I visited a small firm that builds lunar craft to order, one customer at a time. This order is for a polar research institute. They need a lander that sets down near the lunar south pole, and the rover that drives off it to look for ice with a neutron spectrometer, an infrared spectrometer and cameras. They build one craft a year.

**Launch**
- The adapter ring is 937 mm across and open in the middle. It has eight M12 separation bolts in 16 mm bushes, in pairs on four axes, 488 mm out and 22 mm either side.
- Free room is 4.7 m across and 2.2 m above the separation plane. Beside the adapter there is 0.6 m below it.
- Load: 6 g in any direction.

**Mass**
- The craft must stand on the Moon, rover included, at 460 kg without propellant.
- The rover may weigh 65 kg at most.
- The descent takes 800 kg of storable propellant.

**Landing**
- Touchdown is at 3 m/s on level ground. No tank, valve or pipe may touch the ground afterwards.
- A boulder at one end must not strand the rover.
- The lander itself must work for 16 hours after touchdown.

**Rover**
- It must cover 5 m a minute.
- It talks to Earth directly, with Earth low on the horizon.
- It must outlive the 14-day night, with its battery no colder than -30 C.
- The institute will rehearse the drive-off on Earth, at full weight.

**Supply**
- Both vehicles run on 28 V, like the ground equipment.

**Cost**
- They want to make the structure and mechanisms for about 600,000 euros a craft, bought flight units aside. They won't pay for tools that a single craft can't repay.

## Design

Two events size this craft: launch at 6 g and touchdown at 3 m/s. On the Moon 460 kg weighs only 745 N, so the rest is light work, except that the rover must also drive at its Earth weight.

**Tanks as the frame**

800 kg of storable propellant is roughly 370 litres of oxidiser and 340 of fuel. I put it in four spheres of 810 mm, where each pair holds 540 litres. That is more than the propellant asks and costs mass, but the spheres also become the frame: four 400 mm cylinders join them in a square ring.

The alternative is a tube frame with the tanks hung inside. About 19 m of 40 x 40 x 3 tube weighs 23 kg, the same as the four cylinders, so mass doesn't decide. The tube frame also needs tank suspensions and corner nodes. On the ring, most brackets are flat plates with a circle cut out, laser-cut from 5052 sheet without tools. The cost aim settles it. The domes are spun over simple mandrels for the same reason.

A pressure-fed engine would want about 15 bar. That puts 1.5 x 403 / (2 x 4) = 76 MPa into welded 5052, which yields near 90, and takes 10,600 bar litres of helium. I choose a pump-fed 4.7 kN engine and 3 bar, so the 4 mm shells see 15 MPa. Four titanium bottles hold 136 litres at 60 bar; their 4 mm walls see 152 MPa against a yield of 275. Two small engines of 0.6 kN make the soft landing, fed at 30 bar from two diaphragm tanks.

The engines hang from a 15 mm plate on two 40 mm square beams between the side cylinders. With half the main thrust at mid-span, a beam sees 2,350 x 870 / 4 / 5,100 = 100 MPa. That is close to what welded 6061 keeps; the plate welded along its top and the welded ends relieve it, but by how much I have yet to work out. The launcher ring hangs under the cylinders on 10 mm plates. Pipes and leads that run out under the tanks climb over it on a 45 degree slope, so the adapter comes up freely.

**Landing once**

Fixed legs span 4.2 m over the pads. That fits the launch room, so I need no unfolding joints. Each leg is a welded A-frame on two pins, with a strut at 46 degrees up to the tank.

A spring would throw the craft back up, and oil would need seals and warmth. The strut lands only once, so it crushes an aluminium honeycomb cartridge at 8 kN. The stroke needed is 503 x 3² / 2 / 4 / 8,000 = 71 mm of the 150 available. Vertical deceleration is about 4.3 g, so launch governs the equipment. The strut's rod is 7075, in a bronze gland. All sixteen leg pins are the same 16 mm stainless piece.

**Getting the rover down**

Ramps at both ends answer the boulder. The root hinges stand 965 mm above the ground after a hard landing and about 1,130 after a very soft one. A one-piece ramp, stowed at 75 degrees within the height limit, could be 1.58 m long. After a soft landing it would lie at 46 degrees and ask a friction of 1.03. So each ramp folds once. The front pair is 1.86 m long and lies at 32 to 38 degrees, which asks 0.62 to 0.78; the rear pair is 2.05 m long and flatter. Corundum grit in the floor's paint should give about 1.

The ramps are folded 5052 channels, 114 mm wide and 45 high, for 70 mm wheels. On Earth half of a 65 kg rover at mid-span puts up to 70 MPa into the perforated section. One spring actuator serves roots and folds, wound to 30 or 8 N m. The rear ramp's weight on Earth asks an estimated 26 N m of its root. Each ramp's lead crosses the root hinge through the hollow pin, so it only twists.

Four ball-lock posts hold the rover's body. 65 kg at 6 g is 3.8 kN; with overturning, one lock sees less than 2 kN of its 5. The suspension would swing freely at launch, so six pins hold the wheel hubs from below and withdraw 60 mm before the drive-off.

**The rover**

A rigid six-wheeler would lift wheels at the crest of the ramps. I use a rocker and a bogie on each side; after a hard landing the front crest asks 22 degrees of the bogie's 30, and more after a soft one. An averaging bar ties the two rockers. The pivots are titanium shafts, 20 mm with a 12 mm bore for the wheel leads. I allow 100 N m for a skid turn on Earth, which gives 100,000 / 684 = 146 MPa against 275.

Each hub holds a 20 W motor, a 5:1 stage and a 100:1 strain wave gear, rated 7 N m with a 20 N m peak. At 33 degrees a second the 360 mm wheel makes 0.10 m/s. On the steepest ramp a 65 kg rover asks 2 N m a wheel on the Moon and 12 on Earth. The wheel's mid-plane lies over the inner bearing, so its weight doesn't tip the shaft.

Panel, mast and dish have hollow-shaft steppers. The solar panel, 1.8 kg at 0.39 m, asks 6.9 of 7 N m on Earth and a sixth of that on the Moon. The weight is an estimate, so the Earth figure isn't safe yet: the panel must be weighed, and made lighter or given a stronger drive if it is over. The mast asks an estimated 16 of 24 N m on Earth. It lies down for launch and lifts the dish above the panel.

For the night, two 8.5 W isotope capsules sit on the battery, and the shut panel lays a blanket over the radiator. The floor is a sandwich: the tub's 1.2 mm sheet, a 15 mm honeycomb core and a 0.3 mm skin.

In cruise the same panel feeds the lander through an umbilical: 120 W, plus 6 W from an isotope generator. The lander therefore carries no cells of its own. A harness inside the tank ring branches to the lander's units.

**Building and service**

Tanks and cylinders are welded first, then most of the brackets, and the launcher flange is faced and drilled once it is welded. Locks and propulsion go in next, then the boxes, legs and ramps. The rover is built aside and lowered onto its locks. One flight computer's plugs stay reachable through a hatch in the front box; for the other's the cover must come off. The isotope capsules can go in last, through a hatch under the panel's window.

**Against the brief**

- Adapter: met. The flange has the given pattern, and only engine nozzles reach into the ring.
- Launch room: met. 4.2 m across, under 1.8 m high, and 0.54 m below the plane with a pad fully tilted.
- 6 g: to be tested on a shaker. A diaphragm tank with its 15 litres of oxidiser, thrown outward, would bend an 8 mm thrust plate to 186 MPa, near the sheet's yield and past what it keeps beside the welds. The plate is therefore 15 mm thick: 186 x (8 / 15)² = 53 MPa, against the 90 or so that welded 5052 keeps, for about 5 kg more. The two bottles on it have ports 7 mm longer than the outer ones, so that their gas tubes still leave below it. The fuelled craft puts 1,303 kg x 6 g = 77 kN through the tank ring and its four hangers, and the thrust beams carry the share of the engines and vessels on the plate; the stresses in all of these must be worked out before the shaker.
- 460 kg: missed. My estimate is 503 kg, 9% over; the oversized tanks are the first place to look. The small engines still lift it, with 1,200 N against 815. The spheres, about 88 kg together, must become smaller and thinner-walled, and the brackets lighter, until 43 kg are gone. How thin the ring may be at 6 g has to be worked out first. The model below doesn't have these lighter tanks and brackets, and no metal should be cut for it until they are drawn.
- Rover under 65 kg: 58 kg by estimate, to be weighed.
- 800 kg of propellant: met, with about a third of the volume spare. Smaller spheres must still hold 185 litres each, plus room for gas.
- 3 m/s touchdown: 71 mm of crush by calculation, to be drop-tested. Sideways speed is not covered: I must ask the institute how much to allow, then work out the legs for it.
- Ground clearance: met. Vessels and pipes keep at least 45 mm with the struts on their stops.
- Boulder at one end: to be tested. I worked the front exit after a hard landing only; the steeper ramps after a soft one, the rear exit and the grit are open. Both exits must be worked out at every ramp angle before the ramps are cut.
- 16 hours: 28 x 80 / 117 W = 19 hours by estimated loads, to be tested. After that the lander fades, the price of having no cells.
- 5 m a minute: met, 6.2.
- Instruments: met. The rover carries the neutron and infrared spectrometers and two stereo cameras.
- Talking to Earth: the dish tilts from -20 to 90 degrees and turns 175 each way; the rover turns for the rest. The link is to be tested.
- Night: about -24 C at the battery by heat balance, to be tested.
- Earth rehearsal: to be tested, and for short runs only, since 12 N m is above the wheels' rating and below their peak.
- 28 V: met on both vehicles' supply. In cruise only about 3 W of 126 are in hand, a thin margin on estimated loads, so cruise power stays open. The loads must be measured, and heat loss cut or cells added, before release.
- Cost: not costed, so the 600,000 euros are open until the made parts are priced. Flat laser-cut plates, spun shells, repeated pins and actuators, and one driver board used four times serve it.

design.py (build123d, millimetres) builds the pieces and their assembly, and ends with product, the parts list, where each made piece names the folder of its shop programs. Its other words: bodies: what moves as one, the first standing still; joins: how the copies of a body hold; joints: a tree, each at 0 in the pose drawn; stops: copies that meet at the end of a range; loops: pins that close a linkage; couples: gears, screws, belts and cables; springs: their two ends; cables: drawn only; order: each copy with the way it comes from, and how far; show: about six seconds of the product at work; yearly: how many are made in a year; spec: the ratings, loads, sizes and flows of such a product; drives: what moves each axis; tools: tool points with their payload. Part 1 of 6:

FILE: design.py
"""Lunar descent stage with a six-wheel rover: x across the rover, y along the ramps, z up."""

from collections import defaultdict
from contextlib import contextmanager
from math import asin, atan2, copysign, cos, degrees, hypot, radians, sin, sqrt, tan

from build123d import *


# Tank ring
TANK_R, TANK_AT, TANK_Z = 405, 635, 560
TANK_WALL, TANK_SEAM, POLE_R, BAFFLE_DROP = 4, 58, 25, 120
TANK_OUT = TANK_AT * sqrt(2)
POLE_Z, TANK_SEAM_R = sqrt(TANK_R**2 - POLE_R**2), TANK_R * sin(radians(TANK_SEAM))
OUTLET_H, OUTLET_R, OUTLET_TOP, OUTLET_AT, OUTLET_SCREWS = 14, 30, 8, -10, [(0, -17), (0, 17)]
STANDPIPE_D, STANDPIPE_AT, STANDPIPE_FROM, STANDPIPE_L, PLUG_DEEP, PLUG_SOCKET = 12, 15, 3, 795, 20, 12
GAS_THREAD, BANJO_STUD, BANJO_H, BANJO_STUB = 12, 11, 24, (22, 14)  # ports ISO 9974 M12 x 1.5; reach and height of the fitting's weld stub
SPACER_R, SPACER_WALL = 200, 3
SPACER_L = 2 * (TANK_AT - sqrt(TANK_R**2 - (SPACER_R - SPACER_WALL) ** 2)) - 0.1
LAUNCH_RING_D, LAUNCH_RING_Z, HANGER_T, BULKHEAD_T = 937, 300, 10, 6  # launcher interface 937
LAUNCH_FLANGE_T, LAUNCH_FLANGE_W, LAUNCH_EAR, SEPARATION_BOLT, SHEAR_BUSH_D = 11, 20, (515, 48), (488, 22), 16  # a pair of M12 separation bolts at each hanger

# Propulsion
BEAM, BEAM_Y, TUBE_WALL, THRUST_T = 40, 150, 3, 15
BEAM_L = 2 * (TANK_AT - SPACER_R) - 0.1
THRUST_Z = TANK_Z + BEAM / 2
ENGINE_PCD, SMALL_ENGINE_PCD, SMALL_ENGINE_X = 200, 84, 290
SHIELD_HOLES = [(x, y) for x in (-330, 330) for y in (-BEAM_Y, BEAM_Y)]
PIPE_D, PIPE_BEND, PIPE_JOINT, PIPE_TOP, ENGINE_STUB, VALVE_STUB, VALVE_DROP = 16, 48, 430, 490, 125, 60, 17
PIPE_Z = TANK_Z - POLE_Z - OUTLET_H - VALVE_DROP
SLOPE_FOOT = 860  # all pipes and leads climb inward at 45 degrees on a slope that meets the ground at this radius, between the tanks and the top of the launcher ring
FEED_PIPE = [(TANK_OUT + OUTLET_AT - VALVE_STUB, PIPE_Z), (SLOPE_FOOT - PIPE_Z, PIPE_Z), (SLOPE_FOOT - PIPE_JOINT, PIPE_JOINT)]
ENGINE_PIPE = [(ENGINE_STUB, PIPE_TOP), (SLOPE_FOOT - PIPE_TOP, PIPE_TOP), FEED_PIPE[-1]]
WRAP_D, TRACED_D, BAND_T, THERMOSTAT_H = 22, 10, 1.5, 6  # over heater tape and blanket: the feed pipes, the 6 mm lines
HEATER_BANDS = {"Valve heater": (20, 24), "Thruster heater": (44, 30), "Block heater": (54, 17), "Engine heater": (60, 34), "Pump heater": (160, 34), "Tank heater": (150, 16)}  # bore and width
BOTTLE_R, BOTTLE_WALL, BOTTLE_POLE_R, BOTTLE_BOSS_H, LONG_BOSS_H = 205, 4, 15, 10, 17  # the long ports reach into the thrust plate
SKIRT_R, SKIRT_H, SKIRT_FLANGE_T, SKIRT_PCD, PORT_HOLE, DIAPHRAGM_TANK_R = 75, 12, 8, 130, 40, 180
BOTTLE_POLE_Z = sqrt(BOTTLE_R**2 - BOTTLE_POLE_R**2)
INNER_BOTTLE_AT, OUTER_BOTTLE_X, OUTER_BOTTLE_Y, SHELF_DROP, SHELF_T = 215, 1085, -160, 20, 6
VALVE_X, VALVE_Z, VALVE_L, VALVE_H, VALVE_SCREW = 1200, 645, 390, 330, 33
VALVE_SEATS = [(x, y) for x in (-130, 0, 130) for y in (-78, 78)]
CHEEK_VALVE, FILL_VALVE_DEEP = (485, 70), 70
THRUSTER_SEATS, THRUSTER_OFFSET = [(507, -305), (417, -305)], 29

# Legs, in a frame whose x points out along the leg
ROOT_R, ROOT_Y, LEG_Z, FOOT_R, PAD_AT, BALL_Z = 1065, 366, 130, 1840, 1900, 32
BRACE_D, BRACE_L, BRACE_ANGLE, EYE_REACH, FITTING_T = 36, 606, 24, 80, 40
PIN_D, FORK_GAP, FORK_W, EYE_W, CLEVIS_TOP = 16, 21.4, 37.4, 18, 38
CHEEK_GAP, CHEEK_T, PIN_GRIP, STAY_ANGLE, STAY_T = 22, 8, FORK_W + 1.2, 18, 8
CROSS_BAR_L = 2 * ROOT_Y - FORK_W - 0.1
STRUT_L, STRUT_ANGLE, STRUT_D, STRUT_BORE = 760, 46, 50, 44
STROKE, CRUSHED = 150, 110
ROD_END_W, ROD_END_L, THIN_NUT_T = 21, 66, 8  # rod end ISO 12240-4 series K size 16, nut ISO 4035 M16
ROD_D, CAP_AT, TUBE_FROM, CARTRIDGE_FROM, PISTON_AT, ROD_AT, COLLAR_AT, COLLAR_T = 32, 48, 66, 80, 470, 500, 709, 5
TUBE_TO = COLLAR_AT - COLLAR_T - (STROKE - CRUSHED)
GLAND_AT, GLAND_SCREW_AT = ROD_AT + CRUSHED, TUBE_TO - 30
HONED_BORE, HONED_FROM = 44.4, PISTON_AT - (STROKE - CRUSHED) - 10
STRUT_TOP = (FOOT_R - STRUT_L * cos(radians(STRUT_ANGLE)), LEG_Z + STRUT_L * sin(radians(STRUT_ANGLE)))
PAD_R, PAD_RIM_Z, PAD_H, PAD_TILT = 203, 24, 58, 20
SOLE_T, BALL_R, SOCKET_R, CAP_PCD, CAP_H, STUD_SEAT = 4, 24, 38, 62, 18, 28
SWITCH_AT, BOOM_AT, CRADLE_AT, LUG_REACH, BOOM_Y = 115, 222, 538, 48, 5
BOOM_D, BOOM_L, BOOM_STOW, CONE_D, CONE_L, CONE_SOCKET = 12, 470, 125, 92, 216, 30
CONE_RIBS, CONE_RIB_AT, CONE_PITCH, CONE_TAPER, CONE_FEED_AT, CONE_PORT_R = 6, 12, 32, 7, 190, 23
BALUN_L = 28
BALUN_AT = CONE_FEED_AT + 3 - BALUN_L

# Deck and ramps
TRACK, RAIL_Z, RAIL_END = 425, 983, 830  # half track; underside of the rails; root hinges
CHANNEL_W, CHANNEL_H, CHANNEL_T, RAMP_HOLE, RAMP_PITCH = 114, 45, 2, 45, 68
FRONT_RAMP, REAR_RAMP = (950, 910), (1045, 1005)  # inner and outer section
HINGE_DROP, RAMP_STOW, LUG_T, INNER_LUG, OUTER_LUG, ARM_SCREW = 18, 75, 6, 39, -52.5, (40, 10)
HINGE_GRIP = 1.2 - 2 * OUTER_LUG
HINGE_BORE, HINGE_CLIP = 6, (60, 10)  # the ramp's lead passes through the root's pin, between a clip on each outer lug
LUG_L, FILLER_FROM = 150, 48
RAMP_OVER = 15  # a ramp swings on past level ground, until its tip lands
LATCH_R, LATCH_LEAN = 65, 32  # the pin that holds a stowed ramp: from the hinge, and outward from plumb
PULLER_STROKE, PULLER_L, PULLER_EAR, PULLER_HOLE = 9, 32, 17, 6.5  # bought pin puller
SADDLE_SCREW_X, SADDLE_SCREW_Y = 45, 20
LOCK_X, LOCK_Y, LOCK_STROKE, CUP_Z, CUP_PCD, LOCK_BEAM_W, LOCK_BEAM_T = 150, 418, 135, 1245, 44, 72, 2
TRESTLE_X, TRESTLE_Z = 185, 1120  # 28 under the averaging gear when the rover dips over the crest
LOCK_PCD, LOCK_HOLE, APRON_FOOT_H, APRON_FOOT_T = 44, 33, 120, 12
HUB_SEAT_Z, HUB_SEAT_T, HUB_SEAT_W, HUB_POST_T, HUB_POST_OFF = 1050, 10, 36, 6, 28  # posts inboard of the rails, for the pins that hold the hubs at launch
HUB_STROKE, HUB_LOCK_L, HUB_LOCK_EAR, HUB_PIN_D, HUB_PIN_IN = 60, 84, 20, 8, 10  # drawn back, a pin is 23 under the rocker's horn as the rover dips
POST_BOLTS = [(462, 705), (462, 782), (550, 782)]

# Equipment on the lander
BOX_Y, BOX_H, BOX_T, BRACKET_T, BRACKET_X, BRACKET_SCREW, BRACKET_SPAN = 875, 400, 3, 4, 235, 27, 85
FRONT_BOX, REAR_BOX = (600, 180, 553), (500, 305, 600)  # width, depth, height of the centre
SERVICE_HATCH, SERVICE_HATCH_AT, SERVICE_HATCH_T, VENT_X = (206, 216), (74, 82), 2, (-190, 100)
SERVICE_SCREWS = [(x, y) for x in (-95, 95) for y in (-45, 45)] + [(0, -100), (0, 100)]
CASE_PORT, REEL_R, REEL_DROP, REEL_INSET = 45, 24, 105, 50
TRAY_Z, TRAY_FRONT, TRAY_BACK, TRAY_TAB, RADAR_Y = 200, -1585, -950, 30, -1340
HANGER_BOLTS, STAY_BOLTS = [(-1045, 250), (-985, 250), (-1030, 385), (-950, 385)], [(-1565, 222), (-1030, 730)]
PYLON_X, PYLON_Y, PYLON_W, PYLON_DEEP, PYLON_TOP, SUN_SENSOR_X, SUN_SENSOR_PCD = 775, 60, 250, 195, 1215, 712, 80
TRACKER_Z, TRACKER_PCD, TRACKER_L, HOOD_PCD, REFLECTOR_AT = 1085, 140, 120, 116, (700, 975)
GENERATOR_X, GENERATOR_AT, GENERATOR_PCD, GENERATOR_ARM_Y, GENERATOR_T = 1090, (-70, 725), 135, 60, 6
GENERATOR_REACH = GENERATOR_X - PYLON_X
PANEL_X, PANEL_Z, PANEL_BRACKET_Y, PANEL_SCREW_Z, TRANSPONDER_AT = 1057, 735, 250, (595, 685), (95, -15)
PANEL_PORT, PANEL_WEB_Z = (130, -110), 606

# Bought boxes: width, length, height
COMPUTER, INERTIAL_UNIT, LANDER_BATTERY, POWER_UNIT = (150, 150, 140), (90, 90, 100), (330, 170, 250), (240, 260, 115)
VALVE_DRIVER = (160, 260, 90)
TRANSPONDER, RADAR, HAZARD_CAMERA, PAN_CAMERA = (170, 56, 60), (460, 380, 45), (120, 105, 65), (96, 66, 70)
ROVER_BATTERY, ROVER_MODULE, SPECTROMETER = (260, 145, 90), (160, 120, 80), (200, 140, 170)
BOARD, BOARD_T, STANDOFF_H = (160, 100), 1.6, 10  # Eurocard
WHEEL_PLUG, STEPPER_PLUG, SUPPLY_PLUG, PLUG_H = (50, 39), (50, -39), (0, 39), 10
BOARD_HOLES = [(x, y) for x in (-75, 75) for y in (-45, 45)]
BATTERY_X = 30  # trims the centre of mass onto the main engine's axis
FRONT_UNITS = {"Flight computer": [(-90, 90), (90, 90)], "Inertial unit": [(-120, -100)]}
REAR_UNITS = {"Lander battery": [(BATTERY_X, -85)]}
PANEL_UNITS = {"Power unit": [(-112, -30)], "Valve drive unit": [(-370, -30)]}  # outside the left panel they balance the valves and the generator
FRONT_HEATER_AT, REAR_HEATER_AT, HEATER_H = (60, -18), (BATTERY_X, 40), 9
ROVER_UNITS = {"Rover battery": [(80, -306)], "Rover computer": [(-110, 280)], "Rover radio": [(110, 280)], "Spectrometer": [(-100, 70)]}
UNIT_SIZES = {"Flight computer": COMPUTER, "Inertial unit": INERTIAL_UNIT, "Lander battery": LANDER_BATTERY, "Power unit": POWER_UNIT, "Valve drive unit": VALVE_DRIVER,
              "Rover battery": ROVER_BATTERY, "Rover computer": ROVER_MODULE, "Rover radio": ROVER_MODULE, "Spectrometer": SPECTROMETER}
LANDER_BOARD_AT, ROVER_BOARDS_AT = (60, -100), [(-180, -178), (0, -178), (180, -178)]

# Rover body
BODY_W, BODY_L, BODY_Z, BODY_H, BODY_T, END_T, LID_T = 610, 910, 1295, 338, 1.2, 2, 1.5
LID_Z = BODY_Z + BODY_H + LID_T
LID_SCREWS = [(x, y) for x in (-291, 291) for y in (-420, -140, 140, 420)]
CROSS_TUBE, CROSS_WALL, CROSS_TUBE_Y, CROSS_BOLT_X = 30, 2, (-20, 160), 220
FLOOR_PORTS = [(-250, -85), (250, -85)]
CAMERA_Z, PROBE_AT, PROBE_SCREWS = 1553, (250, 1570), 60
AERIAL_X, AERIAL_Y, AERIAL_Z, AERIAL_POST, AERIAL_T, AERIAL_BOLTS = 388, 143, 1635, 33, 4, [(-20, 45), (20, 45)]
SOLAR_W, SOLAR_L, SOLAR_Z, SOLAR_WINDOW, SOLAR_WINDOW_AT, BOND_T = 620, 720, 1650, 150, (160, 200), 0.5
SKIN_T, CORE_T, INSERT_T, INSERT_L, SOLAR_TAB_X, SOLAR_LATCH = 0.3, 10, 6, 115, -86, (356, 1650)
FLOOR_CORE_T, INSERT_D, ROVER_STANDOFF_H = 15, 14, 25  # between the lock beams the floor is a bonded sandwich
FLOOR_T = BODY_T + FLOOR_CORE_T + SKIN_T
SEAL_W, SEAL_H, INSULATOR_T = 7, 5, 3
SOLAR_PADS = [(x, y) for x in (-291, 291) for y in (-60, 240)]
HATCH_D, HATCH_HOLE, HATCH_PCD, BLANKET_T = 144, 110, 128, 0.25
HATCH_AT = (SOLAR_WINDOW_AT[0], SOLAR_WINDOW_AT[1] - BODY_L / 2)
CAPSULES = [(HATCH_AT[0] + x, HATCH_AT[1] - 3) for x in (-24, 24)]  # on the battery, under the hatch
SOLAR_AXIS, SOLAR_HINGE_X, SOLAR_BOLTS, SOLAR_OPEN = (-486, 1628), 180, [(48, 17), (48, 35)], 100

# Suspension: places as (y, z)
WHEEL_R, WHEEL_W, WHEEL_WEB, CLEATS, WHEEL_PCD, WHEEL_CAP_T = 180, 70, 4, 48, 46, 0.6
AXLE_Z = RAIL_Z + CHANNEL_T + WHEEL_R
FRONT_HUB, MID_HUB, REAR_HUB = (-635, AXLE_Z), (100, AXLE_Z), (656, AXLE_Z)
ROCKER_PIVOT, BOGIE_PIVOT, KNEE = (40, 1255), (378, 1250), (-420, 1290)
ARM_T, ARM_W, HUB_R, HANGER_X, ROCKER_X, BOGIE_X = 15, 32, 40, 290, 315, 340
PIVOT_L, PIVOT_PCD, STOP_R, STOP_D, HORN, LINK_X, BALL_HALF = 57.1, 44, 42, 10, 55, 303, 12
STOP_SEAT = STOP_D - 0.04  # press fit
PIVOT_BORE, PIVOT_END, SUPPORT_T, CIRCLIP_T, CIRCLIP_GROOVE = 12, 64, 2, 1.2, 19  # the wheels' leads pass through the shafts; washer DIN 988 and circlip DIN 471, size 20
CIRCLIP_AT = PIVOT_L + SUPPORT_T
ARM_CLIP_AT, BOSS_CLIP_AT, BOGIE_CLIP_AT, BELLY_TURN_X = 44, 25, 58, 229  # clips from their pivots; where the leads turn into the rocker's shaft
ROCKER_SWING, BOGIE_SWING = 20, 30  # the crest of the front ramps asks 22 of the bogie
BAR_Z = ROCKER_PIVOT[1] - HORN + BALL_HALF

# Wheel drive: heights from the outer face of the bogie
DRIVE_R, DRIVE_PCD, SPLINE_PCD, FLEX_PCD = 33, 58, 44, 16
MOTOR_SEAT, BASE_TOP, SPLINE_AT, FLEX_TOP, BEARING_AT, SEAL_AT, HOUSING_TOP = 31, 37, 35, 63.5, (66.5, 81.5), 89.5, 94
WHEEL_SEAT = TRACK + WHEEL_W / 2 - WHEEL_WEB - BOGIE_X - ARM_T
DOME_H, GEAR_RATIO, MOTOR_AT, SHAFT_END, FLEX_BORE = 20, 100, 4, BEARING_AT[0] + 0.4, 6

# Mast and dish
MAST_Y, MAST_Z, MAST_TOP, MAST_PCD, MAST_D, MAST_L, MAST_CABLE_X, HEAD_LEAD_X = 405, 1700, 48, 84, 70, 249, -22, -15
MAST_FOOT_X, MAST_FOOT_SCREWS = 6, [(x, y) for x in (-16, -44) for y in (-22, 22)]
MAST_COVER, MAST_COVER_T = 75, 1.5
MAST_LATCH, MAST_REST_X, MAST_BEAM_SCREWS = (52, 140), -10.5, [(-25, 1615), (25, 1615)]  # the latch from the hinge: aft, and along the mast
HEAD_Z, HEAD_R, HEAD_SEAT, HEAD_TOP = 2023, 56, 35, 42
DISH_TURN, DISH_TILT, DISH_PIVOT, DISH_REACH, DISH_R, DISH_DEPTH, FEED_PCD = -18, 25, (-107, -36, 247), 68, 170, 30, 32
DISH_T, DISH_FLAT = 1.5, 28
DISH_FOCUS = round((DISH_R**2 - DISH_FLAT**2) / (4 * DISH_DEPTH))
DISH_LOWEST, DISH_POST_W, DISH_POST_WALL, DISH_ARM_T = -20, 45, 2, 10
CAMERA_BOX = [(60, -158), (195, -158), (235, -48), (262, 137), (60, 137)]  # outline about the head's centre
CAMERA_BOX_Y, CAMERA_BOX_DEEP, CAMERA_WALL, CAMERA_LID_T, CAMERA_BRACKET_T, PAN_CAMERA_AT = 100, 89, 2, 1, 5, (128, -106)
CAMERA_BOLTS = [(y, z) for y in (35, 80) for z in (15, -30)]
CAMERA_LID_SCREWS = [(65, -153), (191, -154), (255, 131), (65, 132)]
DISH_ARM_Z = HEAD_TOP + CAMERA_BRACKET_T
DISH_POST_L = DISH_PIVOT[2] + 26 - DISH_ARM_Z - DISH_ARM_T

# Bought actuators: diameter, length, rear hole circle, output diameter, output hole circle, screws
MAST_DRIVE, HEAD_DRIVE, BOOM_DRIVE = (72, 50, 60, 52, 40, 4), (50, 40, 40, 38, 28, 4), (36, 20, 26, 28, 18, 2)

SOLAR_GRIP = HEAD_DRIVE[1] + INSERT_T + 4.3
PIN_END = 4.05  # of a plain pin, beyond its grip

# Leads of wheels and ramps, and their bought clips
LEAD_D, LEAD_PITCH, CLIP_L, CLIP_H = 4, 4.2, 12, 4
IN_SHAFT = [(0, -2.4), (-LEAD_PITCH / 2, 1.2), (LEAD_PITCH / 2, 1.2)]  # the front, middle and rear wheel's lead, from the rocker's axis

PITCH = {3: 0.5, 4: 0.7, 5: 0.8, 6: 1, 8: 1.25, 10: 1.5, GAS_THREAD: 1.5, 16: 2}
CLEAR = {3: 3.4, 4: 4.5, 5: 5.5, 6: 6.6, 8: 9, 10: 11}
LOW = (Align.CENTER, Align.CENTER, Align.MIN)


# ---------------------------------------------------------------- features

def polar(radius, angle):
    return radius * cos(radians(angle)), radius * sin(radians(angle))


def circle_of(diameter, count=4, start=45):
    return [polar(diameter / 2, start + k * 360 / count) for k in range(count)]


def shifted(points, by):
    return [(x + by[0], y + by[1]) for x, y in points]


def rel(point, origin):
    return point[0] - origin[0], point[1] - origin[1]


def beside(radius, angle, side):
    """A point so far out along an angle, and so far to its left."""
    return shifted([polar(side, angle + 90)], polar(radius, angle))[0]


def sized(points, diameter):
    return [(x, y, diameter) for x, y in points]


def oblong(x0, y0, x1, y1, radius=0):
    return [(x, y, radius) for x, y in ((x0, y0), (x1, y0), (x1, y1), (x0, y1))]


def feet(size):
    """The four tapped holes in the base of a bought box."""
    return [(i * (size[0] / 2 - 12), j * (size[1] / 2 - 12)) for i in (-1, 1) for j in (-1, 1)]


def outline(points, less=(), corner=fillet):
    """A polygon; a third number rounds that corner. less: circles (x, y, diameter) and windows (polygons)."""
    with BuildSketch() as sketch:
        Polygon(*[p[:2] for p in points], align=None)
        for x, y, *size in points:
            if size and size[0]:
                corner(sketch.vertices().sort_by_distance((x, y, 0))[0], size[0])
        for cut in less:
            if isinstance(cut, list):
                add(outline(cut), mode=Mode.SUBTRACT)
            else:
                with Locations(cut[:2]):
                    Circle(cut[2] / 2, mode=Mode.SUBTRACT)
    return sketch.sketch


def slab(points, thickness, less=(), on=Plane.XY, mode=Mode.ADD):
    extrude(on * outline(points, less), thickness, dir=on.z_dir, mode=mode)


def turned(*points, on=Plane.XY, mode=Mode.ADD):
    """A half section (radius, height) revolved about z; a third number chamfers that corner."""
    revolve(on.location * (Plane.XZ * outline(points, corner=chamfer)), Axis(on.origin, on.z_dir), mode=mode)


def rod(diameter, start, end, at=(0, 0), on=Plane.XY, mode=Mode.ADD):
    with Locations(on.location * Pos(*at, start)):
        Cylinder(diameter / 2, end - start, align=LOW, mode=mode)


def drilled(points, diameter, start, end, on=Plane.XY):
    for point in points:
        rod(diameter, start, end, point, on, Mode.SUBTRACT)


def tapped(points, size, depth, on=Plane.XY):
    """Blind threads from a plane along its z, with the tap drill three pitches deeper."""
    core, deep = (size - PITCH[size]) / 2, depth + 3 * PITCH[size]
    for point in points:
        turned((0, 0), (size / 2, 0), (size / 2, depth), (core, depth), (core, deep), (0, deep + 0.6 * core),
               on=Plane(on.location * Pos(*point)), mode=Mode.SUBTRACT)


def down(height):
    return Plane((0, 0, height), x_dir=(1, 0, 0), z_dir=(0, 0, -1))


def socket_hole(diameter, depth, on):
    """A blind drilled hole from a plane along its z."""
    turned((0, 0), (diameter / 2, 0), (diameter / 2, depth), (0, depth + 0.3 * diameter), on=on, mode=Mode.SUBTRACT)


def setback(t):
    """The outside radius of a bend. Inside it is one thickness, and one and a half in plate from 5 mm."""
    return 2 * t if t < 5 else 2.5 * t


def fold(out, reach, start, end, t, on=Plane.XY):
    """A square bend whose outer face lies reach out along the angle out. Gives the plane of the flange."""
    edge, r = Plane(on.location * Rot(0, 0, out - 90) * Pos(0, reach)), setback(t)
    with BuildSketch(Plane(edge.from_local_coords((start, -r, r)), x_dir=edge.y_dir, z_dir=edge.x_dir)) as bend:
        Circle(r)
        Circle(r - t, mode=Mode.SUBTRACT)
        Rectangle(r, r, align=(Align.MIN, Align.MAX), mode=Mode.INTERSECT)
    extrude(bend.sketch, end - start, dir=edge.x_dir)
    return Plane(edge.origin, x_dir=edge.x_dir, z_dir=-edge.y_dir)


def flange(out, reach, start, end, t, length, less=(), on=Plane.XY):
    """A bend with a plain flange."""
    leg = fold(out, reach, start, end, t, on)
    slab([(start, setback(t)), (end, setback(t)), (end, length, t), (start, length, t)], t, less, leg)


def spun(line, t):
    """A shell of thickness t outside a line (radius, height) that lies on the mandrel."""
    revolve(Plane.XZ * Face(Wire(line.edges()).offset_2d(t, side=Side.RIGHT, closed=True)), Axis.Z)


def dome(start, flat, rim):
    """A flat seat from start to the radius flat, then part of a sphere to the rim."""
    rise = rim[1] - start[1]
    centre = (rim[0] ** 2 - flat**2 + rise**2) / (2 * rise)
    add(Line(start, (flat, start[1]), mode=Mode.PRIVATE))
    add(RadiusArc((flat, start[1]), rim, -hypot(flat, centre), mode=Mode.PRIVATE))


def tube(diameter, wall, length):
    with BuildPart() as part:
        rod(diameter, 0, length)
        rod(diameter - 2 * wall, 0, length, mode=Mode.SUBTRACT)
    return part.part


def plate(points, thickness, less=()):
    with BuildPart() as part:
        slab(points, thickness, less)
    return part.part


def disc(diameter, thickness, holes):
    with BuildPart() as part:
        rod(diameter, 0, thickness)
        for x, y, size in holes:
            drilled([(x, y)], size, 0, thickness)
    return part.part


def box_tube(side, wall, length, near=(), far=()):
    """Square tube along x. near, far: holes (x, y, diameter) in its lower and upper wall."""
    inside = side / 2 - wall
    with BuildPart() as part:
        slab(oblong(-side / 2, -side / 2, side / 2, side / 2, 2 * wall), length, [oblong(-inside, -inside, inside, inside, wall)], Plane.YZ.offset(-length / 2))
        for holes, start in ((near, -side / 2), (far, 0)):
            for x, y, size in holes:
                drilled([(x, y)], size, start, start + side / 2)
    return part.part


def sphere_zone(radius, wall, start, end):
    """A shell between two angles from the lower pole."""
    with BuildLine() as line:
        inner = radius - wall
        RadiusArc(polar(inner, start - 90), polar(inner, end - 90), -inner)
    with BuildPart() as part:
        spun(line.line, wall)
    return part.part


def pipe(corners, outside=PIPE_D, bore=PIPE_D - 2):
    """A feed pipe that is bent in the plane y = 0."""
    with BuildPart() as part:
        with BuildLine(Plane.XZ):
            FilletPolyline(*corners, radius=PIPE_BEND)
        with BuildSketch(Plane.YZ.offset(corners[0][0])):
            with Locations((0, corners[0][1])):
                Circle(outside / 2)
                Circle(bore / 2, mode=Mode.SUBTRACT)
        sweep()
    return part.part


def puller_holes(at, angle=0, screw=4):
    """The seat of a pin puller whose ears lie along the angle."""
    return [(*at, PULLER_HOLE), *sized(shifted(circle_of(2 * PULLER_EAR, 2, angle), at), screw)]


def plain_pin(grip, bore=0):
    """Bright bar or ground tube of 10 mm with an E-clip groove at each end; the grip runs from z = 0 downward."""
    end = [(bore / 2, PIN_END, 0.5 if bore else 0), (5, PIN_END, 0.8), (5, 1.05), (4, 1.05), (4, 0), (5, 0)]
    with BuildPart() as part:
        turned(*end, *[(p[0], -grip - p[1], *p[2:]) for p in reversed(end)])
    return part.part


def clip_pin(diameter, head, grip, groove, clip):
    """A headed pin with a groove for an E-clip; z = 0 is under the head."""
    r, end = diameter / 2 - 0.02, -grip - clip - 0.05
    with BuildPart() as part:
        turned((0, 3), (head / 2, 3, 0.5), (head / 2, 0), (r, 0), (r, -grip), (groove / 2, -grip), (groove / 2, end), (r, end), (r, end - 3, 0.8), (0, end - 3))
    return part.part


# ---------------------------------------------------------------- tank ring

def make_tank_dome():
    return sphere_zone(TANK_R, TANK_WALL, degrees(asin(POLE_R / TANK_R)), TANK_SEAM)


def make_tank_belt():
    with BuildPart() as part:
        add(sphere_zone(TANK_R, TANK_WALL, TANK_SEAM - 2, 90))
        drilled([(0, 0)], 2 * TANK_SEAM_R, -TANK_R, 0)  # leaves a weld groove against the dome
    return part.part


def make_tank_plug():  # its socket steadies the standpipe and lets it slide
    with BuildPart() as part:
        turned((0, -PLUG_DEEP), (POLE_R - 0.5, -PLUG_DEEP, 0.5), (POLE_R - 0.5, 0), (POLE_R + 4, 0), (POLE_R + 4, 2.5, 1.5), (0, 2.5))
        socket_hole(STANDPIPE_D + 0.2, PLUG_SOCKET, Plane((STANDPIPE_AT, 0, -PLUG_DEEP)))
    return part.part


def make_tank_outlet():  # liquid leaves by the valve's bore, and gas enters by a port under the standpipe
    face = Plane.XY.offset(-OUTLET_H)
    with BuildPart() as part:
        turned((0, -OUTLET_H), (OUTLET_R, -OUTLET_H, 0.5), (OUTLET_R, -5), (36, -5, 0.5), (36, 0), (POLE_R - 0.5, 0), (POLE_R - 0.5, OUTLET_TOP, 0.5), (0, OUTLET_TOP))
        drilled([(OUTLET_AT, 0)], PIPE_D, -OUTLET_H, OUTLET_TOP)
        tapped(shifted(OUTLET_SCREWS, (OUTLET_AT, 0)), 5, 13, face)
        tapped([(STANDPIPE_AT, 0)], GAS_THREAD, OUTLET_H, face)
        socket_hole(STANDPIPE_D + 0.1, OUTLET_TOP - STANDPIPE_FROM, Plane((STANDPIPE_AT, 0, OUTLET_TOP), z_dir=(0, 0, -1)))
    return part.part


def make_standpipe():  # takes the gas to the top of the tank, where it leaves by two cross holes
    with BuildPart() as part:
        add(tube(STANDPIPE_D, 1, STANDPIPE_L))
        drilled([(0, STANDPIPE_L - 25)], 4.5, -STANDPIPE_D, STANDPIPE_D, Plane.XZ)
    return part.part


def make_slosh_baffle():
    return disc(2 * sqrt((TANK_R - TANK_WALL) ** 2 - BAFFLE_DROP**2) - 0.1, 2, [(0, 0, 580), *sized(circle_of(670, 12), 40)])


def make_tank_spacer():
    with BuildPart() as part:
        add(tube(2 * SPACER_R, SPACER_WALL, SPACER_L))
        drilled([(0, SPACER_L / 4)], 12, 0, SPACER_R + 1, Plane.YZ)  # vent
    return part.part


def make_spacer_bulkhead():  # backs the wall over the ring hanger
    return disc(2 * (SPACER_R - SPACER_WALL) - 0.1, BULKHEAD_T, [(0, 0, 280)])


def make_launcher_ring():
    return tube(LAUNCH_RING_D, 5, 60)


def make_launcher_flange():  # z = 0 is the separation plane; the holes take the adapter's shear bushes
    middle = LAUNCH_RING_D / 2 - 1
    with BuildPart() as part:
        with BuildSketch():
            Circle(middle + LAUNCH_FLANGE_W / 2)
            with PolarLocations(0, 2, angular_range=180):
                RectangleRounded(2 * LAUNCH_EAR[0], 2 * LAUNCH_EAR[1], 20)
            Circle(middle - LAUNCH_FLANGE_W / 2, mode=Mode.SUBTRACT)
        extrude(amount=LAUNCH_FLANGE_T)
        drilled([beside(SEPARATION_BOLT[0], angle, side * SEPARATION_BOLT[1]) for angle in range(0, 360, 90) for side in (-1, 1)], SHEAR_BUSH_D, 0, LAUNCH_FLANGE_T)
    return part.part


def make_ring_hanger():
    x, z = LAUNCH_RING_D / 2 - TANK_AT + 0.05, LAUNCH_RING_Z - TANK_Z
    return plate([(x, z), (LAUNCH_EAR[0] - TANK_AT - 5, z), (-35, -185), (x, -80)], HANGER_T, [(0, 0, 2 * SPACER_R)])


# ---------------------------------------------------------------- propulsion

def make_thrust_beam():
    return box_tube(BEAM, TUBE_WALL, BEAM_L, [(x, 0, 3) for x, y in SHIELD_HOLES if y > 0])


def engine_holes(main, small):
    return [(0, 0, main), (-SMALL_ENGINE_X, 0, small), (SMALL_ENGINE_X, 0, small)]


def skirt_holes(at, angle):
    return [(*at, PORT_HOLE), *sized(shifted(circle_of(SKIRT_PCD, 3, angle), at), CLEAR[6])]


def make_thrust_plate():
    screws = sized(circle_of(ENGINE_PCD, 4, 0), CLEAR[8])
    for side in (-1, 1):
        screws += sized(shifted(circle_of(SMALL_ENGINE_PCD), (side * SMALL_ENGINE_X, 0)), CLEAR[6])
        screws += [hole for x in (-INNER_BOTTLE_AT, INNER_BOTTLE_AT) for hole in skirt_holes((x, side * INNER_BOTTLE_AT), 90 * side)]
    near, far = INNER_BOTTLE_AT - SKIRT_R - 5, INNER_BOTTLE_AT + SKIRT_R + 5
    quarter = [(370, 160, 20), (far, 160, 10), (far, far, SKIRT_R), (near, far, SKIRT_R), (near, 160, 10)]
    half = quarter + [(-x, y, r) for x, y, r in reversed(quarter)]
    windows = [(x, y, 60) for x in (-135, 135) for y in (-85, 85)]
    return plate(half + [(-x, -y, r) for x, y, r in half], THRUST_T, engine_holes(162, 62) + screws + windows)


def make_heat_shield():
    return plate(oblong(-400, -172, 400, 172, 40), 0.5, engine_holes(260, 110) + sized(SHIELD_HOLES, CLEAR[3]))


def make_feed_pipe():
    return pipe(FEED_PIPE)


def make_engine_pipe():
    return pipe(ENGINE_PIPE)


def make_bottle_shell():
    return sphere_zone(BOTTLE_R, BOTTLE_WALL, degrees(asin(BOTTLE_POLE_R / BOTTLE_R)), 90)


def make_bottle_plug():
    with BuildPart() as part:
        turned((0, -BOTTLE_WALL), (BOTTLE_POLE_R - 0.5, -BOTTLE_WALL, 0.5), (BOTTLE_POLE_R - 0.5, 0), (24, 0), (24, 2.5, 1.5), (0, 2.5))
    return part.part


def bottle_port(length):  # tapped right through; the fitting seals on its face
    r, pilot = GAS_THREAD / 2, BOTTLE_POLE_R - 0.5
    with BuildPart() as part:
        turned((r, -6), (pilot, -6, 0.5), (pilot, 0), (24, 0), (24, 3), (14, 7), (14, length, 0.5), (r, length))
    return part.part


def make_bottle_port():
    return bottle_port(BOTTLE_BOSS_H)


def make_long_bottle_port():  # for the bottles on the thrust plate
    return bottle_port(LONG_BOSS_H)


def make_bottle_skirt():  # carries the bottle on a circle round its port
    rim = [(r, SKIRT_H + BOTTLE_POLE_Z - sqrt(BOTTLE_R**2 - r**2)) for r in (SKIRT_R, SKIRT_R - 2)]
    with BuildPart() as part:
        turned((SKIRT_R - 17, 0, 0.5), (SKIRT_R, 0, 0.5), *rim, (SKIRT_R - 2, SKIRT_FLANGE_T), (SKIRT_R - 17, SKIRT_FLANGE_T, 0.5))
        drilled(SKIRT_SCREWS, 6, 0, SKIRT_FLANGE_T)
    return part.part


def make_bottle_shelf():  # modelled top down; both webs are saddled on the spacer
    t, r, flat, seat = SHELF_T, setback(SHELF_T), SKIRT_R + 1, OUTER_BOTTLE_X - TANK_AT
    root, end = sqrt(SPACER_R**2 - SHELF_DROP**2) + 0.05, seat + SKIRT_R + 5
    with BuildPart() as part:
        slab(oblong(root, -flat, end, flat), t, [*skirt_holes((seat, 0), 0), (290, 0, 90)])
        for out, way in ((90, 1), (270, -1)):
            web = [(root, r), (end, r), (end, 30), (seat - 25, 30), (150, 110), (150, 20), (root, 20)]
            slab([(way * x, z) for x, z in web], t, [(0, -SHELF_DROP, 2 * SPACER_R)], fold(out, flat + r, *sorted((way * root, way * end)), t))
    return part.part


def valve_seat(x, y):
    return [(x, y, 51), (x, y - VALVE_SCREW, 4), (x, y + VALVE_SCREW, 4)]


def make_valve_cheek():
    x, low, high = VALVE_X - TANK_AT, VALVE_Z - TANK_Z - VALVE_H / 2, VALVE_Z - TANK_Z + VALVE_H / 2
    return plate([(320, -60), (x - 140, low), (x, low, 6), (x, high, 6), (x - 140, high), (300, 120)], 4,
                 [(0, 0, 2 * sqrt(TANK_R**2 - (VALVE_L / 2) ** 2)), *valve_seat(*CHEEK_VALVE), oblong(x - 120, 145, x - 25, 220, 10), oblong(x - 120, -55, x - 25, 5, 10)])


def make_valve_frame():
    t, half = 4, VALVE_L / 2 - 0.05
    with BuildPart() as part:
        slab(oblong(-half, 2 * t - VALVE_H / 2, half, VALVE_H / 2 - 2 * t), t,
             [hole for seat in VALVE_SEATS for hole in valve_seat(*seat)]
             + [oblong(x - 18, y - 45, x + 18, y + 45, 8) for x in (-65, 65) for y in (-85, 85)]
             + [oblong(x - 45, -20, x + 45, 20, 8) for x in (-130, 0, 130)])
        for out, seat in ((90, []), (270, [(0, FILL_VALVE_DEEP, 13), *sized(shifted(circle_of(2 * PULLER_EAR, 2, 90), (0, FILL_VALVE_DEEP)), 4)])):
            flange(out, VALVE_H / 2, -half, half, t, 140, [oblong(x - 68, 35, x + 68, 110, 10) for x in (-95, 95)] + seat)
    return part.part


def thruster_screws(seat):
    return shifted([(-15, 0), (15, 0)], seat)


def make_thruster_arm():
    return plate([(235, -310), (270, -335), (535, -335, 10), (535, -275, 10), (370, -275, 20), (325, -215)], 6,
                 [(0, 0, 2 * sqrt(TANK_R**2 - THRUSTER_OFFSET**2)), (335, -298, 36), *[h for seat in THRUSTER_SEATS for h in sized(thruster_screws(seat), CLEAR[5])]])


# ---------------------------------------------------------------- legs

def make_strut_cheek():
    x, z = STRUT_TOP[0] - TANK_OUT, STRUT_TOP[1] - TANK_Z
    return plate([(380, 20), (412, 35), (x + 18, z - 22, 10), (x + 28, z + 12, 20), (392, 175, 30), (345, 245, 20), (345, 305, 14), (300, 305, 14), (265, 285)], CHEEK_T,
                 [(0, 0, 2 * sqrt(TANK_R**2 - (CHEEK_GAP / 2) ** 2)), (x, z, PIN_D + 0.25), (324, 284, 14)])


def make_brace_bracket():
    """A post down to the clevis, and a tie from there back to the tank's bottom."""
    x, z = hypot(ROOT_R - TANK_OUT, ROOT_Y), LEG_Z + CLEVIS_TOP - TANK_Z
    return plate([(140, z), (x + 24, z), (x + 4, -110), (370, -110), (140, -300)], 10,
                 [(0, 0, 2 * TANK_R), [(200, z + 18, 6), (x - 42, z + 18, 10), (x - 60, -255, 8)], *[(x - 8 - 6 * k, z + 34 + 40 * k, 24) for k in range(4)]])


def make_brace_stay():  # leads a brace's pull to the ring hanger; x runs from the root pin
    lean, slope = STAY_T / 2 * sin(radians(STAY_ANGLE)), cos(radians(STAY_ANGLE))
    near = (25.05 + lean) / slope
    far = [((ROOT_R - ROOT_Y - y - (HANGER_T / 2 + 0.05) * sqrt(2) - lean) / slope, y) for y in (-10, 10)]
    return plate([(near, -FORK_W / 2), (near + 90, -10), *far, (near + 90, 10), (near, FORK_W / 2)], STAY_T)


def make_clevis():
    with BuildPart() as part:
        slab(oblong(-25, -FORK_W / 2, 25, FORK_W / 2), CLEVIS_TOP + 22, on=Plane.XY.offset(-22))
        slab(oblong(-25, -FORK_GAP / 2, 25, FORK_GAP / 2), CLEVIS_TOP + 12, on=Plane.XY.offset(-22), mode=Mode.SUBTRACT)
        drilled([(0, 0)], PIN_D + 0.25, -FORK_W, FORK_W, Plane.XZ)
    return part.part


def make_cross_bar():
    return tube(20, 2, CROSS_BAR_L)


def brace_face(distance):
    """The two corners of a face that is square to the brace, so far along it from the root pin."""
    centre = polar(distance, -BRACE_ANGLE)
    return shifted([polar(BRACE_D / 2 + 4, 90 - BRACE_ANGLE), polar(BRACE_D / 2 + 4, 270 - BRACE_ANGLE)], centre)


def make_brace_eye():
    outer, inner = brace_face(EYE_REACH)
    half = EYE_W / 2
    with BuildPart() as part:
        slab([(-20, -half), (42, -half, 9), (54, -48), inner, outer, (36, half), (-20, half)], FITTING_T, on=Plane.XY.offset(-FITTING_T / 2))
        drilled([(0, 0)], PIN_D + 2, -EYE_W, EYE_W, Plane.XZ)
    return part.part


def make_brace():
    return tube(BRACE_D, 6, BRACE_L)


def make_foot_yoke():
    outer, inner = shifted(brace_face(EYE_REACH + BRACE_L), (ROOT_R - FOOT_R, ROOT_Y))
    nose = PAD_AT - FOOT_R
    side = [(nose + FORK_W / 2, FORK_W / 2, 18), (-38, FORK_W / 2, 20), (-80, 84, 30), outer, inner, (-150, 40, 20)]
    with BuildPart() as part:
        slab(side + [(p[0], -p[1], *p[2:]) for p in reversed(side)], FITTING_T,
             [oblong(-55, -FORK_GAP / 2, 27, FORK_GAP / 2, 8.5), (-108, 40, 56), (-108, -40, 56), (nose, 0, CLEAR[10])], Plane.XY.offset(-FITTING_T / 2))
        drilled([(nose, 0)], BALL_R, -FITTING_T / 2, STUD_SEAT - FITTING_T / 2)
        drilled([(0, 0)], PIN_D + 0.25, -FORK_W, FORK_W, Plane.XZ)
    return part.part


def make_leg_pin():
    return clip_pin(PIN_D, 24, PIN_GRIP, 12, 1.3)


def make_strut_tube():
    with BuildPart() as part:
        add(tube(STRUT_D, (STRUT_D - STRUT_BORE) / 2, TUBE_TO - TUBE_FROM))
        drilled([(0, 0)], HONED_BORE, HONED_FROM - TUBE_FROM, TUBE_TO - TUBE_FROM)
        drilled([(0, GLAND_SCREW_AT - TUBE_FROM)], CLEAR[4], -STRUT_D, STRUT_D, Plane.XZ)
    return part.part


def make_strut_cap():
    r, step, top = STRUT_BORE / 2 - 0.3, TUBE_FROM - CAP_AT, CARTRIDGE_FROM - CAP_AT
    with BuildPart() as part:
        turned((8, 0), (STRUT_D / 2, 0, 12), (STRUT_D / 2, step), (r, step), (r, top, 0.8), (8, top))
    return part.part


def make_strut_gland():
    r, step = HONED_BORE / 2 - 0.04, TUBE_TO - GLAND_AT
    with BuildPart() as part:
        turned((ROD_D / 2, 0, 0.5), (r, 0, 0.8), (r, step), (STRUT_D / 2, step), (STRUT_D / 2, step + COLLAR_T, 1), (ROD_D / 2, step + COLLAR_T, 0.5))
        drilled([(0, GLAND_SCREW_AT - GLAND_AT)], 4, -STRUT_D, STRUT_D, Plane.XZ)
    return part.part


def make_strut_rod():
    r, length = ROD_D / 2 - 0.04, COLLAR_AT - ROD_AT
    with BuildPart() as part:
        turned((0, 0), (r, 0, 0.5), (r, length, 1), (0, length))
        tapped([(0, 0)], 10, 22)
        tapped([(0, 0)], 16, 22, down(length))
    return part.part


def make_strut_piston():
    r, length = HONED_BORE / 2 - 0.08, ROD_AT - PISTON_AT
    with BuildPart() as part:
        turned((9, 0), (r, 0, 1), (r, length, 1), (5.5, length), (5.5, length - 12), (9, length - 12))
    return part.part


def make_stop_collar():
    with BuildPart() as part:
        turned((8.25, 0), (21, 0, 0.5), (21, COLLAR_T, 0.5), (8.25, COLLAR_T))
    return part.part


def make_strut_lug():
    return plate([(-8, -20), (LUG_REACH + 20, -20, 19), (LUG_REACH + 20, 20, 19), (-8, 20)], 6, sized(shifted(circle_of(BOOM_DRIVE[2], 2, 90), (LUG_REACH, 0)), CLEAR[4]))


def make_boom_cradle():  # a ring that is bonded on, so that no weld pulls the honed bore
    seat = LUG_REACH + (CRADLE_AT - BOOM_AT) * tan(radians(180 - STRUT_ANGLE - BOOM_STOW)) - BOOM_D / 2 - 0.3
    half, ring = BOOM_D / 2 + 0.5, STRUT_D / 2 + 5
    with BuildPart() as part:
        slab([(15, -12), (seat + 16, BOOM_Y - 11, 2), (seat + 16, BOOM_Y - half), (seat, BOOM_Y - half, 4), (seat, BOOM_Y + half, 4),
              (seat + 16, BOOM_Y + half), (seat + 16, BOOM_Y + 11, 2), (15, 14)], 6)
        rod(2 * ring, 0, 6)
        drilled([(0, 0)], STRUT_D + 0.2, 0, 6)
    return part.part


def make_boom_knuckle():
    with BuildPart() as part:
        slab([(-16, -16, 12), (16, -16), (55, -10), (55, 10), (16, 16), (-16, 16, 12)], 20, sized(circle_of(BOOM_DRIVE[4], 2, 90), CLEAR[4]))
        socket_hole(BOOM_D + 0.1, 25, Plane((55, 0, 10), z_dir=(-1, 0, 0)))
    return part.part


def make_boom():
    return tube(BOOM_D, 1, BOOM_L)


def make_cone_antenna():
    """The hollow former of a two-arm spiral. The wires are bonded over its ribs and fed through its tip."""
    r, socket, skin = CONE_D / 2, BOOM_D / 2 + 0.15, []
    for k in range(CONE_RIBS):
        crest, z = r - CONE_TAPER * k, CONE_RIB_AT + CONE_PITCH * k
        skin += [(crest, z - 6), (crest, z), (crest - 4, z + 3)]
    with BuildPart() as part:
        turned((socket, 0, 0.6), (r - 6, 0), *skin, (5, CONE_L - 18), (1.5, CONE_L), (0, CONE_L), (0, CONE_FEED_AT + 3), (2, CONE_FEED_AT + 3), (2, CONE_L - 54), (r - 8, 8), (r - 10, 3),
               (socket + 3, 3), (socket + 3, CONE_SOCKET + 3), (3, CONE_SOCKET + 3), (3, CONE_SOCKET), (socket, CONE_SOCKET))
        drilled(circle_of(2 * CONE_PORT_R, 4, 0), 10, 0, 3)
        drilled([(0, CONE_FEED_AT)], 2.5, -r, r, Plane.YZ)
    return part.part


def make_pad_sole():
    with BuildLine() as line:
        FilletPolyline((0, SOLE_T), (157, SOLE_T), (PAD_R, PAD_RIM_Z), radius=30)
    with BuildPart() as part:
        spun(line.line, SOLE_T)
    return part.part


def make_pad_top():
    with BuildLine() as line:
        FilletPolyline((100, 2), (125, 2), (PAD_R - 10, 20), (PAD_R, PAD_H - PAD_RIM_Z), radius=16)
    with BuildPart() as part:
        spun(line.line, 2)
    return part.part

def make_pad_socket():
    floor = SOLE_T - BALL_Z
    with BuildPart() as part:
        turned((6, floor), (88, floor), (88, floor + 4), (SOCKET_R, floor + 10), (SOCKET_R, 0, 0.5), (6, 0))
        Sphere(BALL_R, mode=Mode.SUBTRACT)
        tapped(circle_of(CAP_PCD), 5, 13, down(0))
    return part.part


def make_socket_cap():
    mouth = (BALL_R / 2 + CAP_H * sin(radians(PAD_TILT))) / cos(radians(PAD_TILT))
    with BuildPart() as part:
        turned((mouth, 0), (SOCKET_R, 0, 0.5), (SOCKET_R, CAP_H, 1), (mouth, CAP_H))
        Sphere(BALL_R, mode=Mode.SUBTRACT)
        drilled(circle_of(CAP_PCD), CLEAR[5], 0, CAP_H)
    return part.part


def make_ball_stud():
    r, top = BALL_R / 2 - 0.03, LEG_Z - FITTING_T / 2 + STUD_SEAT - BALL_Z
    with BuildPart() as part:
        Sphere(BALL_R - 0.05)
        turned((0, 0), (r, 0), (r, top, 0.8), (0, top))
        tapped([(0, 0)], 10, 16, down(top))
    return part.part


# ---------------------------------------------------------------- deck and ramps

def channel(length, mitred, screws=()):
    """A perforated track along y from one hinge axis to the next; a mitred end lets the ramp swing up."""
    t, half, slope = CHANNEL_T, CHANNEL_W / 2, tan(radians(RAMP_STOW / 2))
    count = int((length - 40) // RAMP_PITCH)
    low = [(HINGE_DROP + 2 * t) * slope + 0.3 if m else 0.05 for m in mitred]
    top = [(HINGE_DROP + CHANNEL_H) * slope + 0.3 if m else 0.05 for m in mitred]
    with BuildPart() as part:
        slab(oblong(2 * t - half, low[0], half - 2 * t, length - low[1]), t,
             [(0, length / 2 + (k - (count - 1) / 2) * RAMP_PITCH, RAMP_HOLE) for k in range(count)] + sized(screws, CLEAR[5]))
        for out, way in ((0, -1), (180, 1)):
            wall = fold(out, half, *sorted((way * low[0], way * (length - low[1]))), t)
            slab([(way * low[0], 2 * t), (way * (length - low[1]), 2 * t), (way * (length - top[1]), CHANNEL_H), (way * top[0], CHANNEL_H)], t, on=wall)
    return part.part


RAIL_SCREWS = [(x, RAIL_END + y - SADDLE_SCREW_Y) for x in (-SADDLE_SCREW_X, SADDLE_SCREW_X) for y in (-TANK_AT, TANK_AT)]


def make_rail():
    return channel(2 * RAIL_END, (True, True), RAIL_SCREWS)


def make_front_inner_ramp():
    return channel(FRONT_RAMP[0], (True, False))


def make_front_outer_ramp():
    return channel(FRONT_RAMP[1], (False, False))


def make_rear_inner_ramp():
    return channel(REAR_RAMP[0], (True, False))


def make_rear_outer_ramp():
    return channel(REAR_RAMP[1], (False, False))


def hinge_lug(holes, belly=((45, -8, 30), (LUG_L, 10)), tail=None, reach=0, half=0):
    """belly: its lower edge under the track. tail: the angle of an arm that reaches out under the hinge."""
    back = [(-8, 13, 12), (*beside(reach, tail, -half), 9), (*beside(reach, tail, half), 9), (16, -23, 20)] if tail else [(-13, 13, 12), (-13, -13, 12), (8, -13, 12)]
    return plate([*back, *belly, (belly[-1][0], HINGE_DROP), (19, HINGE_DROP), (6, 13)], LUG_T, holes)


def make_hinge_lug():
    return hinge_lug([(0, 0, 10.2), (*ARM_SCREW, CLEAR[5])])


def make_bushed_lug():
    return hinge_lug([(0, 0, 12)], [(75, 6)])


PULLER_ANGLE, LATCH_ANGLE = 270 - LATCH_LEAN, 270 + LATCH_LEAN - RAMP_STOW
DEEP_BELLY = [(55, -15, 30), (LUG_L, 10)]  # a stowed ramp asks 56 N m of these lugs at launch


def make_puller_lug():  # on the rail
    return hinge_lug([(0, 0, 12), *puller_holes(polar(LATCH_R, PULLER_ANGLE), PULLER_ANGLE)], DEEP_BELLY, PULLER_ANGLE, LATCH_R + PULLER_EAR + 7, 11)


def make_latch_lug():  # on the ramp; stowed, its tail takes the puller's pin
    return hinge_lug([(0, 0, 10.2), (*ARM_SCREW, CLEAR[5]), (*polar(LATCH_R, LATCH_ANGLE), PULLER_HOLE)], DEEP_BELLY, LATCH_ANGLE, LATCH_R + 10, 13)


def make_lug_filler():  # leads an inner lug's moment past the thin floor into the side wall
    return plate(oblong(INNER_LUG + LUG_T, FILLER_FROM, CHANNEL_W / 2, LUG_L), LUG_T)


def make_hinge_pin():
    return plain_pin(HINGE_GRIP, HINGE_BORE)


def make_rail_saddle():
    t, x, top = BRACKET_T, TRACK - TANK_AT, RAIL_Z - TANK_Z
    with BuildPart() as part:
        slab([(x - 75, 250), (x + 56, 250), (x + 56, top - 2 * t), (x - 56, top - 2 * t)], t, [(0, 0, 2 * TANK_R), (x - 22, 368, 36)])
        flange(90, top, x - 56, x + 56, t, 34, [(x + side * SADDLE_SCREW_X, SADDLE_SCREW_Y, CLEAR[5]) for side in (-1, 1)])
    return part.part


HUBS = {"front": (ROCKER_X + ARM_T / 2, FRONT_HUB[0]), "middle": (BOGIE_X + ARM_T / 2, MID_HUB[0]), "rear": (BOGIE_X + ARM_T / 2, REAR_HUB[0])}
HUB_LOCK_SCREWS = circle_of(2 * HUB_LOCK_EAR, 2, 90)


def post_head(axle, under):
    """The part of a hub post that rises inboard of the rail, from so far under it."""
    x, half = HUBS[axle][0], HUB_SEAT_W / 2
    return [(x + half, RAIL_Z - under, 6), (x + half, HUB_SEAT_Z), (x - half, HUB_SEAT_Z)]


def hub_post(axle):
    """Saddled on a tank's dome, beside the rail's own saddle."""
    off_centre = abs(HUBS[axle][1]) + HUB_POST_OFF - TANK_AT
    return plate([(295, 740), (480, 880), (480, RAIL_Z - 20, 10), *post_head(axle, 20), (295, 900)], HUB_POST_T, [(TANK_AT, TANK_Z, 2 * sqrt(TANK_R**2 - off_centre**2)), (345, 900, 40)])


def make_front_hub_post():
    return hub_post("front")


def make_rear_hub_post():
    return hub_post("rear")


def make_middle_hub_post():  # bolted on once the bottles are in; it bends round them
    head = post_head("middle", 4)
    return plate([(447, 688, 8), (475, 688), (566, 770, 8), (566, 797, 8), (410, RAIL_Z - 4, 20), *head, (head[-1][0], 968, 20), (390, 910)], HUB_POST_T, sized(POST_BOLTS, CLEAR[5]) + [(455, 845, 50)])


def make_post_lug():
    return plate([(445, 600), (570, 700), (570, 800, 10), (445, 800, 10)], HUB_POST_T, [(TANK_AT, TANK_Z, 2 * SPACER_R), *sized(POST_BOLTS, CLEAR[5])])


def make_hub_seat():  # drilled after welding, from the jig that also sets the rover's hubs
    return plate(oblong(-HUB_SEAT_W / 2, -HUB_LOCK_EAR - 7, HUB_SEAT_W / 2, HUB_POST_OFF + HUB_POST_T + 4, 3), HUB_SEAT_T, [(0, 0, 13), *sized(HUB_LOCK_SCREWS, 4)])


LOCK_SCREWS = circle_of(LOCK_PCD)  # drilled after welding, from the jig that also sets the rover's cups


def make_trestle():
    x, top = TANK_AT - LOCK_Y, TRESTLE_Z - TANK_Z
    return plate([(-120, 150), (190, 0), (218, 0, 8), (208, 250), (208, 430, 60), (x + 40, top - 45), (x + 40, top), (x - 40, top), (-120, 185, 10)], BRACKET_T,
                 [(0, 0, 2 * SPACER_R), [(-20, 240, 10), (165, 175, 10), (165, 470, 8)]])


def make_apron_foot():
    x = TANK_AT - LOCK_Y - LOCK_BEAM_W / 2
    return plate([(x - 30, 40), (x + 14, 40), (x + 14, APRON_FOOT_H), (x - 30, APRON_FOOT_H)], APRON_FOOT_T, [(0, 0, 2 * SPACER_R)])


def make_lock_bridge():  # modelled top down; the crossed apron stands on two feet on the spacer and takes the side load
    t, half, edge, bar = BRACKET_T, TRESTLE_X - 0.05, LOCK_BEAM_W / 2, 16
    foot = TRESTLE_Z - TANK_Z - APRON_FOOT_H
    x, middle = half - bar, (foot + 20) / 2
    gap = bar * (foot - middle) / x
    with BuildPart() as part:
        slab(oblong(-half, 2 * t - edge, half, edge - 2 * t), t,
             [hole for s in (-1, 0, 1) for hole in [(s * LOCK_X, 0, LOCK_HOLE), *sized(shifted(LOCK_SCREWS, (s * LOCK_X, 0)), CLEAR[4])]])
        flange(270, edge, -half, half, t, 40)
        slab([(-half, 2 * t), (half, 2 * t), (half, foot), (x - bar, foot), (0, middle + gap, 8), (bar - x, foot), (-half, foot)], t,
             [[(s * x, 20 + gap, 6), (s * bar, middle, 8), (s * x, foot - gap, 6)] for s in (-1, 1)] + [[(2 * bar - x, 20 + gap, 6), (x - 2 * bar, 20 + gap, 6), (0, middle - gap, 8)]],
             fold(90, edge, -half, half, t))
    return part.part


# ---------------------------------------------------------------- equipment on the lander

def spacer_bracket(reach, low, high, screws, windows=()):
    """A saddle on a spacer, with clinch nuts in its flange."""
    t = BRACKET_T
    with BuildPart() as part:
        slab(oblong(100, low, reach - 2 * t, high), t, [(0, 0, 2 * SPACER_R), *windows])
        flange(0, reach, -high, -low, t, 45, [(-z, BRACKET_SCREW, 8.7) for z in screws])
    return part.part


def make_box_bracket():
    return spacer_bracket(BOX_Y - TANK_AT, -110, 110, (-BRACKET_SPAN, BRACKET_SPAN))


def make_panel_bracket():
    return spacer_bracket(PANEL_X - TANK_AT, 10, 150, [z - TANK_Z for z in PANEL_SCREW_Z], [(250, 80, 70), (350, 80, 70)])


def make_panel_web():  # braces the two brackets against each other and leads their side load into the spacer
    root, edge, half = sqrt(SPACER_R**2 - (PANEL_WEB_Z - TANK_Z) ** 2) + 0.02, PANEL_X - TANK_AT - 12, PANEL_BRACKET_Y - BRACKET_T / 2 - 0.05
    windows = [[(root + 40, 0, 10), (edge - 22, -half + 85, 8), (edge - 22, half - 85, 8)]]
    side = [(root, 60), (root + 75, half - 110), (root + 75, half), (edge, half)]
    windows += [[(root + 97, s * (half - 22), 8), (root + 97, s * 135, 8), (edge - 45, s * (half - 22), 8)] for s in (-1, 1)]
    return plate([(x, -y) for x, y in side] + side[::-1], BRACKET_T, windows)


def pillars(box):
    return [(i * (box[0] / 2 - 25), j * (BOX_H / 2 - 25)) for i in (-1, 1) for j in (-1, 1)]


def box_screws(box):
    return [(i * (BRACKET_X - BRACKET_SCREW), TANK_Z - box[2] + j * BRACKET_SPAN) for i in (-1, 1) for j in (-1, 1)]


def unit_screws(units):
    return [hole for name, seats in units.items() for seat in seats for hole in sized(shifted(feet(UNIT_SIZES[name]), seat), CLEAR[4])]


def case(box, holes, side_holes=(), vents=()):
    """A tray with four walls; the harness leaves through the top and bottom ones. side_holes: (height, distance from the back)."""
    t, (width, depth, _) = BOX_T, box
    side_holes = [*side_holes, (-REEL_DROP, depth - REEL_INSET)]
    with BuildPart() as part:
        slab(oblong(2 * t - width / 2, 2 * t - BOX_H / 2, width / 2 - 2 * t, BOX_H / 2 - 2 * t), t, holes + sized(pillars(box), CLEAR[5]) + sized(box_screws(box), CLEAR[6]))
        for out, reach, length, less in ((0, width, BOX_H, [(-y, z, CLEAR[5]) for y, z in side_holes]), (180, width, BOX_H, sized(side_holes, CLEAR[5])),
                                         (90, BOX_H, width, [(0, CASE_PORT, 30), *vents]), (270, BOX_H, width, [(0, CASE_PORT, 30)])):
            a, b = length / 2 - 2 * t, length / 2 - t - 0.3
            slab([(-a, 2 * t), (a, 2 * t), (b, 4 * t), (b, depth), (-b, depth), (-b, 4 * t)], t, less, fold(out, reach / 2, -a, a, t))
    return part.part


def make_front_case():
    bolts = [(z - FRONT_BOX[2], -y - BOX_Y) for y, z in HANGER_BOLTS[2:] + STAY_BOLTS[1:]]
    return case(FRONT_BOX, unit_screws(FRONT_UNITS) + sized(shifted(BOARD_HOLES, LANDER_BOARD_AT), 4.2), bolts, [[(x - 55, 90, 5), (x, 22, 5), (x + 55, 90, 5)] for x in VENT_X])
